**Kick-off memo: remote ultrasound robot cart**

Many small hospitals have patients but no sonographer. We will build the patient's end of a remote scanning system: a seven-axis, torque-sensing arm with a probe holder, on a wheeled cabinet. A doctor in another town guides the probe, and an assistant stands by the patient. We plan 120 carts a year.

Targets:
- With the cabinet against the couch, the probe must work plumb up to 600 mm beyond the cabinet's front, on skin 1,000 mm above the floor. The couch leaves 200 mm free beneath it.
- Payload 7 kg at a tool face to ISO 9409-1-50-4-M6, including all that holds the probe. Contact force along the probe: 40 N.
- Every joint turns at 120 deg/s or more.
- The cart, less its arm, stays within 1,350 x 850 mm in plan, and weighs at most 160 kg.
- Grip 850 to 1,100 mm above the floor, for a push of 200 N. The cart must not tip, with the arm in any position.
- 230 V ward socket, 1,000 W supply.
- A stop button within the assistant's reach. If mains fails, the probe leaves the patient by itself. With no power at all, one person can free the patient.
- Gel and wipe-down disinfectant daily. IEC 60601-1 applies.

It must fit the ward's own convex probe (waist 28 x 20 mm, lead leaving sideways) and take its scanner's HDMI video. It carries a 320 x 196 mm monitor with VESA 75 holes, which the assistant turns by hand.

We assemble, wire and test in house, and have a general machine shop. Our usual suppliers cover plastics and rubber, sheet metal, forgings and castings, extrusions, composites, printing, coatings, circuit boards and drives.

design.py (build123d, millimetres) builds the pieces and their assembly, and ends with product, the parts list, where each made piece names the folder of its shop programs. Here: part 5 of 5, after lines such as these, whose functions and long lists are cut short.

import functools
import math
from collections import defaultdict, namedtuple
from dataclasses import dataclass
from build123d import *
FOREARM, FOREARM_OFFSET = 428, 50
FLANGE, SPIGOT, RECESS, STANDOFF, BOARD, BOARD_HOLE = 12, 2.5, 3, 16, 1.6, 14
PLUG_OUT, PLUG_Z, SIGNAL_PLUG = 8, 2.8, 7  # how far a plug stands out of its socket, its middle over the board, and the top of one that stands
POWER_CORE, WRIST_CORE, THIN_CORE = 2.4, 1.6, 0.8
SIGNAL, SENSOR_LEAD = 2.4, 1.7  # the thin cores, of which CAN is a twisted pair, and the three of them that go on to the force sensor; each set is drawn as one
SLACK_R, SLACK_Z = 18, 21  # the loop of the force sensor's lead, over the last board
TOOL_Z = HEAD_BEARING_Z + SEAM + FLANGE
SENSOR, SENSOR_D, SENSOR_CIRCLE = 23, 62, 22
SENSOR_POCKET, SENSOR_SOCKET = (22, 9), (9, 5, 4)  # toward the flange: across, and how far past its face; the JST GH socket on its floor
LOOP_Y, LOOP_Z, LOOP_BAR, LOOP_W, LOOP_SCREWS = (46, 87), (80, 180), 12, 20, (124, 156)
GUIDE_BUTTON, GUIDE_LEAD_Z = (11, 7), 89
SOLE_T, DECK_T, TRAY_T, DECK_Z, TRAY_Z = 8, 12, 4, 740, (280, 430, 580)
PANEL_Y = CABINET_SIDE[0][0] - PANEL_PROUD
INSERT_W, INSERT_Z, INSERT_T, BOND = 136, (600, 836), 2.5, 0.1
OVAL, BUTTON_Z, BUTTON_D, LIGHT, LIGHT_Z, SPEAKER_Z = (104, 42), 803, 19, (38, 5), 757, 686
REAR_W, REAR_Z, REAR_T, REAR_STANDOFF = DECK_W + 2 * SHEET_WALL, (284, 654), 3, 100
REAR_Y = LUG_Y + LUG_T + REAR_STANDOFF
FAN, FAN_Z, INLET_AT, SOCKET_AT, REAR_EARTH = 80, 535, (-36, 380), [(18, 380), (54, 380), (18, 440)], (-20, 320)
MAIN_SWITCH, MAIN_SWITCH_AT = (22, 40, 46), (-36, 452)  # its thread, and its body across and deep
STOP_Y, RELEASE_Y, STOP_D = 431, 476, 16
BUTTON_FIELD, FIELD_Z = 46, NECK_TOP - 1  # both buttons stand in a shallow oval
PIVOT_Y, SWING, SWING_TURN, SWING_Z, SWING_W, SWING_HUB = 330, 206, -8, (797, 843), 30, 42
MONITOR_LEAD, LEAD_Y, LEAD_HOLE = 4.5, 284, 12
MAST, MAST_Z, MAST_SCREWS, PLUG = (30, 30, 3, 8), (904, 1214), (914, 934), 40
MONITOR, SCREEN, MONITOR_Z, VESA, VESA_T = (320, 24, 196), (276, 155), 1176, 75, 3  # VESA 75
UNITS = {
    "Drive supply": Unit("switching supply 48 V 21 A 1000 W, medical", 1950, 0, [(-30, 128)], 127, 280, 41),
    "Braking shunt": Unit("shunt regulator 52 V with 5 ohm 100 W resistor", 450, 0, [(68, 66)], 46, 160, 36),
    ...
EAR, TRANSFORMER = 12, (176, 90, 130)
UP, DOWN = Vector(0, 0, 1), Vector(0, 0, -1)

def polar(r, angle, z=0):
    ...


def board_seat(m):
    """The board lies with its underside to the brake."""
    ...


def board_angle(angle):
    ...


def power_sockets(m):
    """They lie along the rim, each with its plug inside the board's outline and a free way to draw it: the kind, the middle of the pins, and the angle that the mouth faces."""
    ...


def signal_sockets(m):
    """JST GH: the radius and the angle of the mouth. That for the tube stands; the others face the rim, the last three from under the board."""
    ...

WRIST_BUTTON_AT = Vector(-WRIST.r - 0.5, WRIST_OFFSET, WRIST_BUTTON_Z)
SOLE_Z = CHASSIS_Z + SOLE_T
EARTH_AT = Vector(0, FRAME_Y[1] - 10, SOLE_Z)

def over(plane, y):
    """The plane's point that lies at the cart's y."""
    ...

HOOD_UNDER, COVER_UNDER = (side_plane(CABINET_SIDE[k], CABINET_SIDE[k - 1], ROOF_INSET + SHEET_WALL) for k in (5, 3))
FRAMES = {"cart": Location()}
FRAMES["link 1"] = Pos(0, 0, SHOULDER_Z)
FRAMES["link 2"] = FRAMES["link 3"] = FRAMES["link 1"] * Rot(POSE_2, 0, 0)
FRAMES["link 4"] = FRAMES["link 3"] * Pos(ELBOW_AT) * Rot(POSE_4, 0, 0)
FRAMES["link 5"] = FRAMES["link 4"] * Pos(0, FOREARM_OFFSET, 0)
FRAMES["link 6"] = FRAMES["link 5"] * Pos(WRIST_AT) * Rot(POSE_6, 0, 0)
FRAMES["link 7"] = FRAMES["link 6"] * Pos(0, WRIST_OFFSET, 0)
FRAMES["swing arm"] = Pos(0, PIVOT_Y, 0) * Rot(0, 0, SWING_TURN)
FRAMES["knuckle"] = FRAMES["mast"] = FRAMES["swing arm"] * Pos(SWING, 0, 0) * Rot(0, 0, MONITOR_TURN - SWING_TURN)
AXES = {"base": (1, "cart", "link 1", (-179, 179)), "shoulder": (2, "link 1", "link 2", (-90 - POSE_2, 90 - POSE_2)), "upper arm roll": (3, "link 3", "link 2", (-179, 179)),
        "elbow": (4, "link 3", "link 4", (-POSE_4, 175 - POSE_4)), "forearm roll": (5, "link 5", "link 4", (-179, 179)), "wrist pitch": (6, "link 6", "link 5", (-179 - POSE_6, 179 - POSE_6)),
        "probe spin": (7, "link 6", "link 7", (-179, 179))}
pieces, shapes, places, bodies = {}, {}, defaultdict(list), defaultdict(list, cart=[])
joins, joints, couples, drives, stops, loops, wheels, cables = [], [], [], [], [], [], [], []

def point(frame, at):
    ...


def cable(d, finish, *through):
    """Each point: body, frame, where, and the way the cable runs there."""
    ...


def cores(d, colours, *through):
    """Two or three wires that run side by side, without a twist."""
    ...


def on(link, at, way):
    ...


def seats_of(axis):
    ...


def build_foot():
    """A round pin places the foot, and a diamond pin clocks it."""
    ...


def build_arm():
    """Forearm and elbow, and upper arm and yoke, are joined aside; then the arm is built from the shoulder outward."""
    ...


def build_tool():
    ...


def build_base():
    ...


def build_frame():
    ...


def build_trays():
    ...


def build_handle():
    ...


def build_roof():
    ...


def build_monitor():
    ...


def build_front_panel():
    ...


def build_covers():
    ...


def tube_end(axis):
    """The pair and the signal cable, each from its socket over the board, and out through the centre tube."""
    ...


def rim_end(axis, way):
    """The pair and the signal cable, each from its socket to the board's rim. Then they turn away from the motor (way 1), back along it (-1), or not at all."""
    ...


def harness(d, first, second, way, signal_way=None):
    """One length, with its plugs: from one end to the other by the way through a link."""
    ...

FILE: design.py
def wire_tool():
    """From the last board: LOGIC, CAN and a return, each in a loop, to the force sensor; RESERVE and FREE to the release button."""
    m, fixed, turning = seats_of("probe spin")
    board, (r, at), (kind, pins, angle) = fixed * board_seat(m), signal_sockets(m)["tube"], power_sockets(m)["tube"]
    plug, mouth = polar(r, at, BOARD + SIGNAL_PLUG), pins + polar(kind.length, angle, BOARD + PLUG_Z)

    def loop(first, hand, z, aside):
        turns = [(polar(SLACK_R, first + hand * a, z), polar(1, first + hand * (a + 90))) for a in (0, 70)]
        inward = first + hand * 120
        down = [(polar(SLACK_R - 6, inward, z), polar(-1, inward - hand * 25)), (Vector(aside, 0, z - 12), DOWN), (Vector(aside, 0, -4), DOWN)]
        return [*(("link 6", board, *p) for p in turns + down), ("link 7", turning, polar(aside, board_angle(0), m.top + SENSOR_POCKET[1]), UP)]

    cable(SENSOR_LEAD, "violet rubber", ("link 6", board, plug, UP), *loop(at - 45, -1, SLACK_Z, -0.5))
    cable(THIN_CORE, "black rubber", *(("link 6", board, mouth + polar(out, angle), polar(1, angle)) for out in (0, PLUG_OUT)), *loop(angle, 1, SLACK_Z - 6, 0.9))
    cores(THIN_CORE, ("white", "white"), ("link 6", board, plug + polar(2.5, at + 90), UP), ("link 6", board, polar(r - 4, at - 30, plug.Z + 6), polar(1, at - 130)), on("link 6", WRIST_BUTTON_AT + Vector(12, 0, 0), (-1, 0, 0)))
    cable(2, "grey rubber", on("link 7", (0, LOOP_Y[1] - LOOP_BAR + 1, GUIDE_LEAD_Z), (0, -1, 0)), on("link 7", (0, SENSOR_D / 2, GUIDE_LEAD_Z), (0, -1, 0)))


def into_foot(x):
    """Thin cores from under the deck to the first board's socket."""
    body, frame, at, way = zip(*reversed(rim_end("base", 1)[1]))
    return [on("cart", (x, 36, DECK_Z - DECK_T), UP), *zip(body, frame, at, (-w for w in way))]


def wire_arm():
    """The harness runs from board to board through every centre tube."""
    rise = [on("cart", (LANE, 75, 345), UP), on("cart", (LANE, 75, 660), UP), on("cart", (70, 40, 696), (-1, -0.6, 0)), on("cart", (40, 0, DECK_Z - DECK_T), UP)]
    harness(POWER_CORE, [[side_of("Braking shunt", 1, 9, True)], [top_of("Arm controller", 24, -14, True)]], rim_end("base", 1), rise, into_foot(24)[:1])
    harness(POWER_CORE, tube_end("base"), rim_end("shoulder", -1), [on("link 1", (18, 0, -84), (1, 0, 0.6)), on("link 1", (46, 0, -66), (0.7, 0, 1))])
    harness(POWER_CORE, tube_end("shoulder"), tube_end("upper arm roll"),
            [on("link 2", (-76, 0, 22), UP), on("link 2", (-57, 0, 62), (0.5, 0, 1)), on("link 2", (-42, 0, 80), (1, 0, 0.3)), on("link 2", (-18, 0, 80), (1, 0, 0))])
    harness(POWER_CORE, rim_end("upper arm roll", 1), rim_end("elbow", -1), [on("link 3", (44, -10, 280), (0.1, -0.1, 1)), on("link 3", (40, -30, 364), UP)])
    harness(WRIST_CORE, tube_end("elbow"), tube_end("forearm roll"),
            [on("link 4", (-77, 10, 14), (0, 1, 1.1)), on("link 4", (-66, 29, 30), (0.7, 1, 0.8)), on("link 4", (-54, 45, 40), (0.9, 1, 0.6)), on("link 4", (-30, 54, 46), (1, 0, 0.15))])
    harness(WRIST_CORE, rim_end("forearm roll", 1), tube_end("wrist pitch"),
            [on("link 5", (-44, 4, 226), (-0.4, 0.1, 1)), on("link 5", (-73, 13, 288), (-0.3, 0.1, 1)), on("link 5", (-86, 10, 360), (-0.05, 0, 1)), on("link 5", (-91, 1, FOREARM - 16), UP)])
    harness(WRIST_CORE, rim_end("wrist pitch", -1), rim_end("probe spin", 0), [on("link 6", (14, 24, -28), (0, 1, 0)), on("link 6", (20, 46, -31), (0.1, 1, 0))], [on("link 6", (-4, 38, -6), (-1, 0.2, -0.8))])
    wire_tool()


LANE = 116  # cables rise between the trays and the shells


def side_of(name, s, along, leaving, copy=0):
    unit = UNITS[name]
    x, y = unit.spots[copy]
    return on("cart", (x + s * unit.width / 2, y + along, TRAY_Z[unit.tray] + TRAY_T + unit.height / 2), (s if leaving else -s, 0, 0))


def top_of(name, across, along, leaving, copy=0):
    unit = UNITS[name]
    x, y = unit.spots[copy]
    return on("cart", (x + across, y + along, TRAY_Z[unit.tray] + TRAY_T + unit.height - 2), UP if leaving else DOWN)


def wire_cart():
    def lane(d, finish, first, second):
        """From the side of one unit, up or down the lane, into the side of another."""
        a, b = Vector(first[2]), Vector(second[2])
        x, way = math.copysign(LANE, a.X), math.copysign(1, b.Z - a.Z)
        cable(d, finish, first, on("cart", (x, a.Y, a.Z + way * 26), UP * way), on("cart", (x, b.Y, b.Z - way * 26), UP * way), second)

    def arch(d, finish, first, second):
        a, b = Vector(first[2]), Vector(second[2])
        cable(d, finish, first, on("cart", ((a.X + b.X) / 2, (a.Y + b.Y) / 2, max(a.Z, b.Z) + 32), (b.X - a.X, b.Y - a.Y, 0)), second)

    def toroid(angle, leaving):
        return on("cart", polar(TRANSFORMER[0] / 2, angle) + Vector(0, TRANSFORMER[2], SOLE_Z + TRANSFORMER[1] / 2), polar(1 if leaving else -1, angle))

    ahead, astern, mains, dc, signal = (0, -1, 0), (0, 1, 0), "brown rubber", "red rubber", "grey rubber"
    pair = "red", "black"
    inlet = Vector(INLET_AT[0], REAR_Y + REAR_T - 58, INLET_AT[1])
    cable(6, mains, on("cart", inlet, ahead), on("cart", (inlet.X + 6, 362, 330), DOWN), on("cart", (-20, 362, 262), DOWN), on("cart", (0, 310, 216), ahead), toroid(90, False))
    cable(3, "#9ac030 rubber", on("cart", inlet + Vector(8, 0, -12), ahead), on("cart", (-6, 356, 325), (0.3, -0.1, -1)), on("cart", EARTH_AT + Vector(34, 0, 26), DOWN), on("cart", EARTH_AT + Vector(14, 0, 3), (-1, 0, 0)))
    cable(3, "#9ac030 rubber", on("cart", inlet + Vector(-8, 0, -12), ahead), on("cart", (-50, 376, 345), DOWN), on("cart", (-60, 412, 321), astern), on("cart", (REAR_EARTH[0] - 14, REAR_Y - 3, REAR_EARTH[1]), (1, 0, 0)))
    lane(5, mains, toroid(180, True), side_of("Drive supply", -1, 10, False))
    lane(6, dc, side_of("Drive supply", -1, -70, True), side_of("Battery", -1, -6, False))
    for x, z, end in ((-10, 520, top_of("Battery", -10, 60, False)), (10, 540, top_of("Fuse block", -10, -4, False))):
        terminal = Vector(MAIN_SWITCH_AT[0] + x, REAR_Y - MAIN_SWITCH[2], MAIN_SWITCH_AT[1])
        cable(6, dc, on("cart", terminal, ahead), on("cart", (terminal.X, 320, z - 35), (0, -1, 0.6)), on("cart", (terminal.X, 200, z), ahead), end)
    lane(4, signal, side_of("Battery", -1, 20, True), side_of("Arm controller", -1, 34, False))
    arch(3, dc, top_of("Fuse block", -10, -20, True), top_of("Logic supply", -10, 44, False))
    arch(3, dc, top_of("Fuse block", -10, 20, True), top_of("Safety relay", -10, -26, False))
    arch(5, dc, top_of("Fuse block", 8, -20, True), top_of("Contactor", -10, -20, False))
    arch(5, dc, top_of("Contactor", 10, 26, True), top_of("Contactor", 10, -26, False, 1))
    lane(5, dc, side_of("Contactor", 1, 24, True, 1), side_of("Soft start", 1, -26, False))
    arch(5, dc, top_of("Soft start", 0, -26, True), top_of("Braking shunt", 0, 60, False))
    for copy in (0, 1):
        arch(3, signal, top_of("Safety relay", 8 * copy, -26, True), top_of("Contactor", -18, 30, False, copy))
    arch(3, dc, top_of("Logic supply", -18, 30, True), top_of("Safety relay", -16, -10, False))
    cable(3, dc, top_of("Logic supply", -18, 50, True), on("cart", (-4, 130, 520), (-0.15, 1, 0)), top_of("Router", 30, -30, False))
    for name, y in (("Arm controller", 0), ("Video computer", 160)):
        cable(3, dc, top_of("Logic supply", -10, y / 4 - 34, True), on("cart", (-50, y * 0.7, 530), (-1, y / 200, 0)), on("cart", (-LANE, y, 570), UP), side_of(name, -1, y - UNITS[name].spots[0][1], False))
    lane(4, "blue rubber", side_of("Router", -1, 0, True), side_of("Video computer", -1, 14, False))
    cable(4, signal, side_of("Safety relay", 1, -32, True), on("cart", (LANE, 200, 520), UP), on("cart", (LANE, 106, 584), UP), side_of("Arm controller", 1, 56, False))
    arch(4, "blue rubber", top_of("Arm controller", 40, 52, True), top_of("Video computer", 40, -50, False))
    cores(1.4, pair, top_of("Logic supply", -18, 40, True), on("cart", (-20, 230, 520), astern), on("cart", (0, REAR_Y - 25, FAN_Z), astern))
    cable(4, "blue rubber", on("cart", (SOCKET_AT[0][0], REAR_Y - 28, SOCKET_AT[0][1]), ahead), on("cart", (0, 372, 440), UP), on("cart", (-24, 320, 500), ahead), top_of("Router", 12, 36, False))
    cable(5, "black rubber", on("cart", (SOCKET_AT[1][0], REAR_Y - 28, SOCKET_AT[1][1]), ahead), on("cart", (46, 372, 440), UP), on("cart", (40, 372, 620), UP), on("cart", (36, 320, 680), ahead), top_of("Video computer", 36, 50, False))
    cable(4, "yellow rubber", on("cart", (SOCKET_AT[2][0], REAR_Y - 28, SOCKET_AT[2][1]), ahead), on("cart", (24, 372, 500), UP), on("cart", (30, 320, 545), ahead), top_of("Safety relay", 10, 20, False))
    to_battery = [on("cart", (-38, -34, 535), astern), top_of("Battery", 14, -70, False)]
    to_relay = [on("cart", (-24, -30, 545), astern), on("cart", (20, 200, 560), astern), top_of("Safety relay", 0, -10, False)]
    for x, depth, z, end in ((-4, 30 - INSERT_T - 2, BUTTON_Z, to_battery), (4, 30 - INSERT_T - 2, BUTTON_Z, to_relay), (-16, 6, LIGHT_Z, [])):
        way = [on("cart", (x - 36, -70, 580), DOWN), *end] if end else [on("cart", (x - 36, -60, 675), astern), top_of("Arm controller", x - 36, -56, False)]
        cores(1.4, pair, on("cart", (x, PANEL_Y + depth, z), astern), on("cart", (x - 8, -108, z - 26), DOWN), on("cart", (x - 36, -106, 715), DOWN), *way)
    cores(1.4, pair, on("cart", (0, PANEL_Y + 30, SPEAKER_Z), astern), on("cart", (0, 100, SPEAKER_Z), astern), top_of("Video computer", 0, -50, False))
    to_relay = [on("cart", (70, 190, 680), (1, 0.3, -0.2)), on("cart", (LANE, 232, 620), DOWN), on("cart", (LANE, 232, 520), DOWN), side_of("Safety relay", 1, 0, False)]
    for x, y, z, d, colour, end in ((0, STOP_Y, 20, 2.4, "yellow", to_relay), (-14, RELEASE_Y, 16, THIN_CORE, "white", [on("cart", (0, 90, 700), (0.2, -1, 0)), *into_foot(12)])):
        cores(d, (colour, colour), on("cart", (0, y - 7, FIELD_Z - z), (x / 20, -1, 0)), on("cart", (1.4 * x, 420, 962), ahead), on("cart", (x, 350, 960), ahead), on("cart", (x, 235, 908), (0, -1, -0.8)), on("cart", (x, 152, 810), DOWN),
              on("cart", (x, 150, 725), DOWN), *end)
    # LOGIC and RESERVE from their fuses, and SAFE from the relay, reach the arm without passing the controller
    for d, x, y, start in ((2 * THIN_CORE, 20, 150, top_of("Fuse block", 8, 2, True)), (THIN_CORE, 16, 160, top_of("Safety relay", 14, -34, True))):
        cable(d, "violet rubber", start, on("cart", (86, y, 540), (1, 0, 0)), on("cart", (LANE, y, 570), UP), on("cart", (LANE, y - 30, 660), UP), on("cart", (60, y - 70, 700), (-1, -0.8, 0)), *into_foot(x))
    cable(MONITOR_LEAD, "black rubber", top_of("Video computer", -12, 40, True), *(on("cart", (0, LEAD_Y, z), UP) for z in (DECK_Z - DECK_T, DECK_Z)), on("cart", over(COVER_UNDER, LEAD_Y), COVER_UNDER.z_dir), on("swing arm", (30, -30, 790), (1, 0.6, 0)), on("swing arm", (SWING - 50, 12, 790), (1, 0.5, 0)),
          on("knuckle", (0, 32, 840), UP), on("mast", (0, 19, 940), UP), on("mast", (0, 19, 1060), UP), on("mast", (24, 12, 1092), (0.6, -0.8, 0.3)), on("mast", (28, -MAST[1] / 2 - VESA_T, 1100), ahead))


def placed(name):
    shape = shapes[name]()
    return [place * shape for place in places[name]]


if __name__ == "__main__":
    order = build_base() + build_frame() + build_front_panel() + build_trays() + build_foot() + build_handle() + build_roof() + build_arm() + build_tool() + build_monitor() + build_covers()
    wire_arm()
    wire_cart()
    assembly = Compound(children=[
        *placed("Chassis"),  # Chassis
        *placed("Castor stem"),  # Castor stem
        *placed("Castor fork"),  # Castor fork
        *placed("Castor pedal"),  # Castor pedal
        *placed("Castor wheel"),  # Castor wheel
        *placed("Castor tyre"),  # Castor tyre
        *placed("Lock body"),  # Lock body
        *placed("Lock foot"),  # Lock foot
        *placed("Lock pedal"),  # Lock pedal
        *placed("Standoff M4x30"),  # Standoff M4x30
        *placed("Base cover"),  # Base cover
        *placed("Frame sole"),  # Frame sole
        *placed("Front post"),  # Front post
        *placed("Rear post"),  # Rear post
        *placed("Tray rail"),  # Tray rail
        *placed("Deck"),  # Deck
        *placed("Rivet nut M5"),  # Rivet nut M5
        *placed("Transformer"),  # Transformer
        *placed("Earth lock washer"),  # Earth lock washer
        *placed("Earth lug"),  # Earth lug
        *placed("Grommet 12x4.5x9"),  # Grommet 12x4.5x9
        *placed("Front panel"),  # Front panel
        *placed("Panel stud"),  # Panel stud
        *placed("Insert M5"),  # Insert M5
        *placed("Panel insert"),  # Panel insert
        *placed("Button plate"),  # Button plate
        *placed("Power button"),  # Power button
        *placed("Button nut"),  # Button nut
        *placed("Status light"),  # Status light
        *placed("Speaker"),  # Speaker
        *placed("Drive supply"),  # Drive supply
        *placed("Braking shunt"),  # Braking shunt
        *placed("Soft start"),  # Soft start
        *placed("Lower tray"),  # Lower tray
        *placed("Battery"),  # Battery
        *placed("Router"),  # Router
        *placed("Logic supply"),  # Logic supply
        *placed("Fuse block"),  # Fuse block
        *placed("Safety relay"),  # Safety relay
        *placed("Contactor"),  # Contactor
        *placed("Middle tray"),  # Middle tray
        *placed("Arm controller"),  # Arm controller
        *placed("Video computer"),  # Video computer
        *placed("Upper tray"),  # Upper tray
        *placed("Diamond pin"),  # Diamond pin
        *placed("Dowel 6x20"),  # Dowel 6x20
        *placed("Arm foot"),  # Arm foot
        *placed("Dowel 4x12"),  # Dowel 4x12
        *placed("Motor housing 25"),  # Motor housing 25
        *placed("Shaft seal 25"),  # Shaft seal 25
        *placed("Bearing outer ring 25"),  # Bearing outer ring 25
        *placed("Bearing inner ring 25"),  # Bearing inner ring 25
        *placed("Stator 25"),  # Stator 25
        *placed("Motor shaft 25"),  # Motor shaft 25
        *placed("Rotor 25"),  # Rotor 25
        *placed("End plate 25"),  # End plate 25
        *placed("Cable bush 7x7"),  # Cable bush 7x7
        *placed("Brake 25"),  # Brake 25
        *placed("Brake disc 25"),  # Brake disc 25
        *placed("Encoder hub 25"),  # Encoder hub 25
        *placed("Motor encoder ring 25"),  # Motor encoder ring 25
        *placed("Tube bearing outer ring 25"),  # Tube bearing outer ring 25
        *placed("Tube bearing inner ring 25"),  # Tube bearing inner ring 25
        *placed("Torque disc 25"),  # Torque disc 25
        *placed("Strain gauge 25"),  # Strain gauge 25
        *placed("Gauge sleeve 25"),  # Gauge sleeve 25
        *placed("O-ring 92x1.2"),  # O-ring 92x1.2
        *placed("Friction shim 25"),  # Friction shim 25
        *placed("Flexspline 25"),  # Flexspline 25
        *placed("Wave generator 25"),  # Wave generator 25
        *placed("Gear case 25"),  # Gear case 25
        *placed("Circular spline 25"),  # Circular spline 25
        *placed("Roller outer ring 25"),  # Roller outer ring 25
        *placed("Roller inner ring 25"),  # Roller inner ring 25
        *placed("Output flange 25"),  # Output flange 25
        *placed("Hub seal 25"),  # Hub seal 25
        *placed("Centre tube 25"),  # Centre tube 25
        *placed("Output encoder ring 25"),  # Output encoder ring 25
        *placed("Encoder head 25"),  # Encoder head 25
        *placed("Drive board 25"),  # Drive board 25
        *placed("Standoff M3x16"),  # Standoff M3x16
        *placed("Grommet 14x5.5x2"),  # Grommet 14x5.5x2
        *placed("Guide bush 20x17x9"),  # Guide bush 20x17x9
        *placed("Handle neck"),  # Handle neck
        *placed("Handlebar"),  # Handlebar
        *placed("Stop button"),  # Stop button
        *placed("Release button"),  # Release button
        *placed("Hood"),  # Hood
        *placed("Hood bracket"),  # Hood bracket
        *placed("Rear cover"),  # Rear cover
        *placed("Column seal"),  # Column seal
        *placed("Grommet 12x4.5x4"),  # Grommet 12x4.5x4
        *placed("Post seal"),  # Post seal
        *placed("Shoulder"),  # Shoulder
        *placed("Yoke"),  # Yoke
        *placed("Upper arm"),  # Upper arm
        *placed("Elbow"),  # Elbow
        *placed("Forearm"),  # Forearm
        *placed("Wrist"),  # Wrist
        *placed("Column hub"),  # Column hub
        *placed("Column band"),  # Column band
        *placed("Yoke patch"),  # Yoke patch
        *placed("Dowel 5x12"),  # Dowel 5x12
        *placed("Seam ring 132"),  # Seam ring 132
        *placed("Seam ring 138"),  # Seam ring 138
        *placed("Dowel 3x12"),  # Dowel 3x12
        *placed("Motor housing 20"),  # Motor housing 20
        *placed("Shaft seal 20"),  # Shaft seal 20
        *placed("Bearing outer ring 20"),  # Bearing outer ring 20
        *placed("Bearing inner ring 20"),  # Bearing inner ring 20
        *placed("Stator 20"),  # Stator 20
        *placed("Motor shaft 20"),  # Motor shaft 20
        *placed("Rotor 20"),  # Rotor 20
        *placed("End plate 20"),  # End plate 20
        *placed("Cable bush 6x7"),  # Cable bush 6x7
        *placed("Brake 20"),  # Brake 20
        *placed("Brake disc 20"),  # Brake disc 20
        *placed("Encoder hub 20"),  # Encoder hub 20
        *placed("Motor encoder ring 20"),  # Motor encoder ring 20
        *placed("Tube bearing outer ring 20"),  # Tube bearing outer ring 20
        *placed("Tube bearing inner ring 20"),  # Tube bearing inner ring 20
        *placed("Torque disc 20"),  # Torque disc 20
        *placed("Strain gauge 20"),  # Strain gauge 20
        *placed("Gauge sleeve 20"),  # Gauge sleeve 20
        *placed("O-ring 75x1.2"),  # O-ring 75x1.2
        *placed("Friction shim 20"),  # Friction shim 20
        *placed("Flexspline 20"),  # Flexspline 20
        *placed("Wave generator 20"),  # Wave generator 20
        *placed("Gear case 20"),  # Gear case 20
        *placed("Circular spline 20"),  # Circular spline 20
        *placed("Roller outer ring 20"),  # Roller outer ring 20
        *placed("Roller inner ring 20"),  # Roller inner ring 20
        *placed("Output flange 20"),  # Output flange 20
        *placed("Hub seal 20"),  # Hub seal 20
        *placed("Centre tube 20"),  # Centre tube 20
        *placed("Output encoder ring 20"),  # Output encoder ring 20
        *placed("Encoder head 20"),  # Encoder head 20
        *placed("Drive board 20"),  # Drive board 20
        *placed("Guide bush 16x13x9"),  # Guide bush 16x13x9
        *placed("Grommet 14x4.5x2"),  # Grommet 14x4.5x2
        *placed("Seam ring 86"),  # Seam ring 86
        *placed("Motor housing 14"),  # Motor housing 14
        *placed("Shaft seal 14"),  # Shaft seal 14
        *placed("Bearing outer ring 14"),  # Bearing outer ring 14
        *placed("Bearing inner ring 14"),  # Bearing inner ring 14
        *placed("Stator 14"),  # Stator 14
        *placed("Motor shaft 14"),  # Motor shaft 14
        *placed("Rotor 14"),  # Rotor 14
        *placed("End plate 14"),  # End plate 14
        *placed("Cable bush 5x7"),  # Cable bush 5x7
        *placed("Brake 14"),  # Brake 14
        *placed("Brake disc 14"),  # Brake disc 14
        *placed("Encoder hub 14"),  # Encoder hub 14
        *placed("Motor encoder ring 14"),  # Motor encoder ring 14
        *placed("Tube bearing outer ring 14"),  # Tube bearing outer ring 14
        *placed("Tube bearing inner ring 14"),  # Tube bearing inner ring 14
        *placed("Torque disc 14"),  # Torque disc 14
        *placed("Strain gauge 14"),  # Strain gauge 14
        *placed("Gauge sleeve 14"),  # Gauge sleeve 14
        *placed("O-ring 57x1.2"),  # O-ring 57x1.2
        *placed("Friction shim 14"),  # Friction shim 14
        *placed("Flexspline 14"),  # Flexspline 14
        *placed("Wave generator 14"),  # Wave generator 14
        *placed("Gear case 14"),  # Gear case 14
        *placed("Circular spline 14"),  # Circular spline 14
        *placed("Roller outer ring 14"),  # Roller outer ring 14
        *placed("Roller inner ring 14"),  # Roller inner ring 14
        *placed("Output flange 14"),  # Output flange 14
        *placed("Hub seal 14"),  # Hub seal 14
        *placed("Centre tube 14"),  # Centre tube 14
        *placed("Output encoder ring 14"),  # Output encoder ring 14
        *placed("Encoder head 14"),  # Encoder head 14
        *placed("Drive board 14"),  # Drive board 14
        *placed("Standoff M2.5x16"),  # Standoff M2.5x16
        *placed("Guide bush 12x9x9"),  # Guide bush 12x9x9
        *placed("Seam ring 116"),  # Seam ring 116
        *placed("Seam ring 96"),  # Seam ring 96
        *placed("Blanking plug"),  # Blanking plug
        *placed("Trim ring"),  # Trim ring
        *placed("O-ring 78.5x1.2"),  # O-ring 78.5x1.2
        *placed("Tool wiper"),  # Tool wiper
        *placed("Wrist release button"),  # Wrist release button
        *placed("Tool flange"),  # Tool flange
        *placed("Guide bush 14x9x2"),  # Guide bush 14x9x2
        *placed("Guide bush 10x8x6"),  # Guide bush 10x8x6
        *placed("Shoulder cap gasket"),  # Shoulder cap gasket
        *placed("Shoulder cap"),  # Shoulder cap
        *placed("Elbow cap gasket"),  # Elbow cap gasket
        *placed("Elbow cap"),  # Elbow cap
        *placed("Wrist cap gasket"),  # Wrist cap gasket
        *placed("Wrist cap"),  # Wrist cap
        *placed("Badge"),  # Badge
        *placed("Lead clip"),  # Lead clip
        *placed("Upper arm cover gasket"),  # Upper arm cover gasket
        *placed("Upper arm cover"),  # Upper arm cover
        *placed("Forearm cover gasket"),  # Forearm cover gasket
        *placed("Forearm cover"),  # Forearm cover
        *placed("Wrist cover gasket"),  # Wrist cover gasket
        *placed("Wrist cover"),  # Wrist cover
        *placed("Wrist lid"),  # Wrist lid
        *placed("Wrist lid gasket"),  # Wrist lid gasket
        *placed("Force sensor"),  # Force sensor
        *placed("Probe holder"),  # Probe holder
        *placed("Probe jaw"),  # Probe jaw
        *placed("Guide loop"),  # Guide loop
        *placed("Jaw liner"),  # Jaw liner
        *placed("Insert M4"),  # Insert M4
        *placed("Probe"),  # Probe
        *placed("Clamp knob M4x20"),  # Clamp knob M4x20
        *placed("Dowel 6x12"),  # Dowel 6x12
        *placed("Guide button"),  # Guide button
        *placed("Pivot post"),  # Pivot post
        *placed("Swing arm"),  # Swing arm
        *placed("Pivot bush"),  # Pivot bush
        *placed("Knuckle"),  # Knuckle
        *placed("Pivot cap"),  # Pivot cap
        *placed("Stop pin"),  # Stop pin
        *placed("Swing stop pin"),  # Swing stop pin
        *placed("Disc spring"),  # Disc spring
        *placed("Mast eye"),  # Mast eye
        *placed("Friction washer"),  # Friction washer
        *placed("Tilt cap"),  # Tilt cap
        *placed("Lock nut"),  # Lock nut
        *placed("Mast"),  # Mast
        *placed("Mast plug"),  # Mast plug
        *placed("Monitor"),  # Monitor
        *placed("Screen"),  # Screen
        *placed("Rivet nut M4"),  # Rivet nut M4
        *placed("VESA plate"),  # VESA plate
        *placed("Right shell"),  # Right shell
        *placed("Shell lug"),  # Shell lug
        *placed("Shell peg"),  # Shell peg
        *placed("Left shell"),  # Left shell
        *placed("Standoff M5x100"),  # Standoff M5x100
        *placed("Mains inlet"),  # Mains inlet
        *placed("RJ45 socket"),  # RJ45 socket
        *placed("HDMI socket"),  # HDMI socket
        *placed("XLR 5-pole socket"),  # XLR 5-pole socket
        *placed("Fan"),  # Fan
        *placed("Main switch"),  # Main switch
        *placed("Switch nut"),  # Switch nut
        *placed("Earth nut"),  # Earth nut
        *placed("Rear panel"),  # Rear panel
        *placed("Cap screw M8x16"),  # Cap screw M8x16
        *placed("Countersunk screw M4x10"),  # Countersunk screw M4x10
        *placed("Cap screw M8x20"),  # Cap screw M8x20
        *placed("Cap screw M8x90"),  # Cap screw M8x90
        *placed("Cap screw M4x6"),  # Cap screw M4x6
        *placed("Cap screw M5x50"),  # Cap screw M5x50
        *placed("Cap screw M5x10"),  # Cap screw M5x10
        *placed("Cap screw M5x25"),  # Cap screw M5x25
        *placed("Cap screw M3x25"),  # Cap screw M3x25
        *placed("Cap screw M4x10"),  # Cap screw M4x10
        *placed("Cap screw M4x50"),  # Cap screw M4x50
        *placed("Set screw M2.5x4"),  # Set screw M2.5x4
        *placed("Cap screw M2x6"),  # Cap screw M2x6
        *placed("Cap screw M3x6"),  # Cap screw M3x6
        *placed("Cap screw M4x60"),  # Cap screw M4x60
        *placed("Button screw M5x16"),  # Button screw M5x16
        *placed("Button screw M4x10"),  # Button screw M4x10
        *placed("Cap screw M6x14"),  # Cap screw M6x14
        *placed("Countersunk screw M5x12"),  # Countersunk screw M5x12
        *placed("Cap screw M5x14"),  # Cap screw M5x14
        *placed("Cap screw M4x25"),  # Cap screw M4x25
        *placed("Cap screw M3x45"),  # Cap screw M3x45
        *placed("Cap screw M3x55"),  # Cap screw M3x55
        *placed("Cap screw M3x20"),  # Cap screw M3x20
        *placed("Cap screw M2.5x20"),  # Cap screw M2.5x20
        *placed("Cap screw M2.5x6"),  # Cap screw M2.5x6
        *placed("Cap screw M3x35"),  # Cap screw M3x35
        *placed("Cap screw M4x14"),  # Cap screw M4x14
        *placed("Countersunk screw M3x6"),  # Countersunk screw M3x6
        *placed("Countersunk screw M3x8"),  # Countersunk screw M3x8
        *placed("Countersunk screw M3x16"),  # Countersunk screw M3x16
        *placed("Cap screw M4x30"),  # Cap screw M4x30
        *placed("Cap screw M6x20"),  # Cap screw M6x20
        *placed("Cap screw M6x25"),  # Cap screw M6x25
        *placed("Button screw M8x16"),  # Button screw M8x16
        *placed("Cap screw M8x60"),  # Cap screw M8x60
        *placed("Countersunk screw M4x12"),  # Countersunk screw M4x12
        *placed("Button screw M3x6"),  # Button screw M3x6
        *placed("Button screw M5x10"),  # Button screw M5x10
    ])

    product = {
        "name": "Remote ultrasound robot cart",
        "yearly": 120,
        "pieces": pieces,
        "bodies": bodies,
        "joins": joins,
        "joints": joints,
        "couples": couples,
        "loops": loops,
        "stops": stops,
        "drives": drives,
        "tools": [{"on": "Tool flange-1", "at": point(FRAMES["link 7"], UP * TOOL_Z), "payload_kg": 7}],
        "rolls": {"along": [0, -1, 0], "wheels": wheels},
        # Mains, 230 V 5 A: fused inlet with switch and filter -> isolation transformer -> drive supply. Frame and rear panel each have an earth screw of their own.
        # 48 V 21 A: drive supply -> battery, a UPS that passes mains power even when it is flat -> main switch, both poles -> fuse block, which feeds five rails with one return:
        # - DRIVE, 15 A: both contactors in series -> soft start -> braking shunt -> the harness's pair, from board to board. The controller holds it under 720 W.
        #   It has 1.5 mm2 up to axis 4, whose board has a fuse of 6.3 A for the 0.5 mm2 beyond. Peak phase currents: 17 A on axes 1 to 3, 9 A on 4, 5 A on 5 to 7.
        # - LOGIC, 1 A: -> the boards' processors, encoders and gauges, and the force sensor, which terminates CAN. CAN comes from the arm controller.
        # - SAFE, 1 A: -> two contacts of the safety relay -> each board: it feeds the brake, 0.1 A, and keeps the gate drivers' supply on. Without it there is no torque, and the brake shuts.
        # - RESERVE, 1 A: -> up the harness -> wrist release button, two contacts in series -> FREE, which opens the brakes of axes 3 to 7 by a diode and a switch of their own, past the processors.
        #   The hand on that button carries wrist and forearm. FREE -> release button on the handle -> FREE_ALL: only with both held, by two people, do the brakes of axes 1 and 2 open.
        # - 5 A: -> logic supply, 24 V 6.5 A -> safety relay, arm controller, video computer, router and fan.
        # On each drive board: the motor (bridge, three shunts), the brake (two switches and a clamp), the twin encoder head (5 V) and the four gauges (bridge amplifier), each by its own lead.
        # Stop button, in series with the couch's, two channels -> safety relay, which at once cuts SAFE and both contactors' coils: a stop of category 0, after which nothing moves. Its signal contact tells the arm controller.
        # Power button: one contact -> battery, which it starts, or when held shuts down; the other -> safety relay, which it resets if both mirror contacts have closed.
        # Battery <-> arm controller, status and shutdown: when mains fails the controller lifts the probe, parks the arm, and switches the battery off. No scan starts under half charge.
        # With no power at all, two knobs free the probe, and the cart rolls away.
        # Guide button -> force sensor. Status light -> arm controller. Monitor, speaker and HDMI socket -> video computer. RJ45 socket -> router.
        # XLR socket -> safety relay: the couch's stop button plugs in there. It comes in the box, and while it is unplugged the arm can't run.
        # The probe and its lead are the ward scanner's, whose video comes in by the HDMI socket
        # Each lead ends in a keyed plug or a terminal, is tied down beside it and has a loop of slack; these, and the cores of sheathed cables, are not drawn
        "cables": cables,
        "order": order,
        "show": [
            {"move": {"base": -25, "shoulder": 12, "elbow": -10, "wrist pitch": -2}, "seconds": 1.4},
            {"move": {"base": 15, "upper arm roll": 14, "forearm roll": -20, "probe spin": -90}, "seconds": 1.6},
            {"move": {"shoulder": 20, "elbow": -32, "wrist pitch": 28, "upper arm roll": -12, "forearm roll": 18, "probe spin": 95}, "seconds": 1.6},
            {"move": {axis: 0 for axis in AXES}, "seconds": 1.4},
        ],
        "spec": {"grams": 156000, "volts": 230, "watts": 1000, "mates": [["VESA plate-1", "VESA 75"]], "loads": [{"on": "Probe-1", "newtons": 40, "way": [0, 0, 1]}, {"on": "Handlebar-1", "newtons": 200, "way": [0, -1, 0]}]},
    }
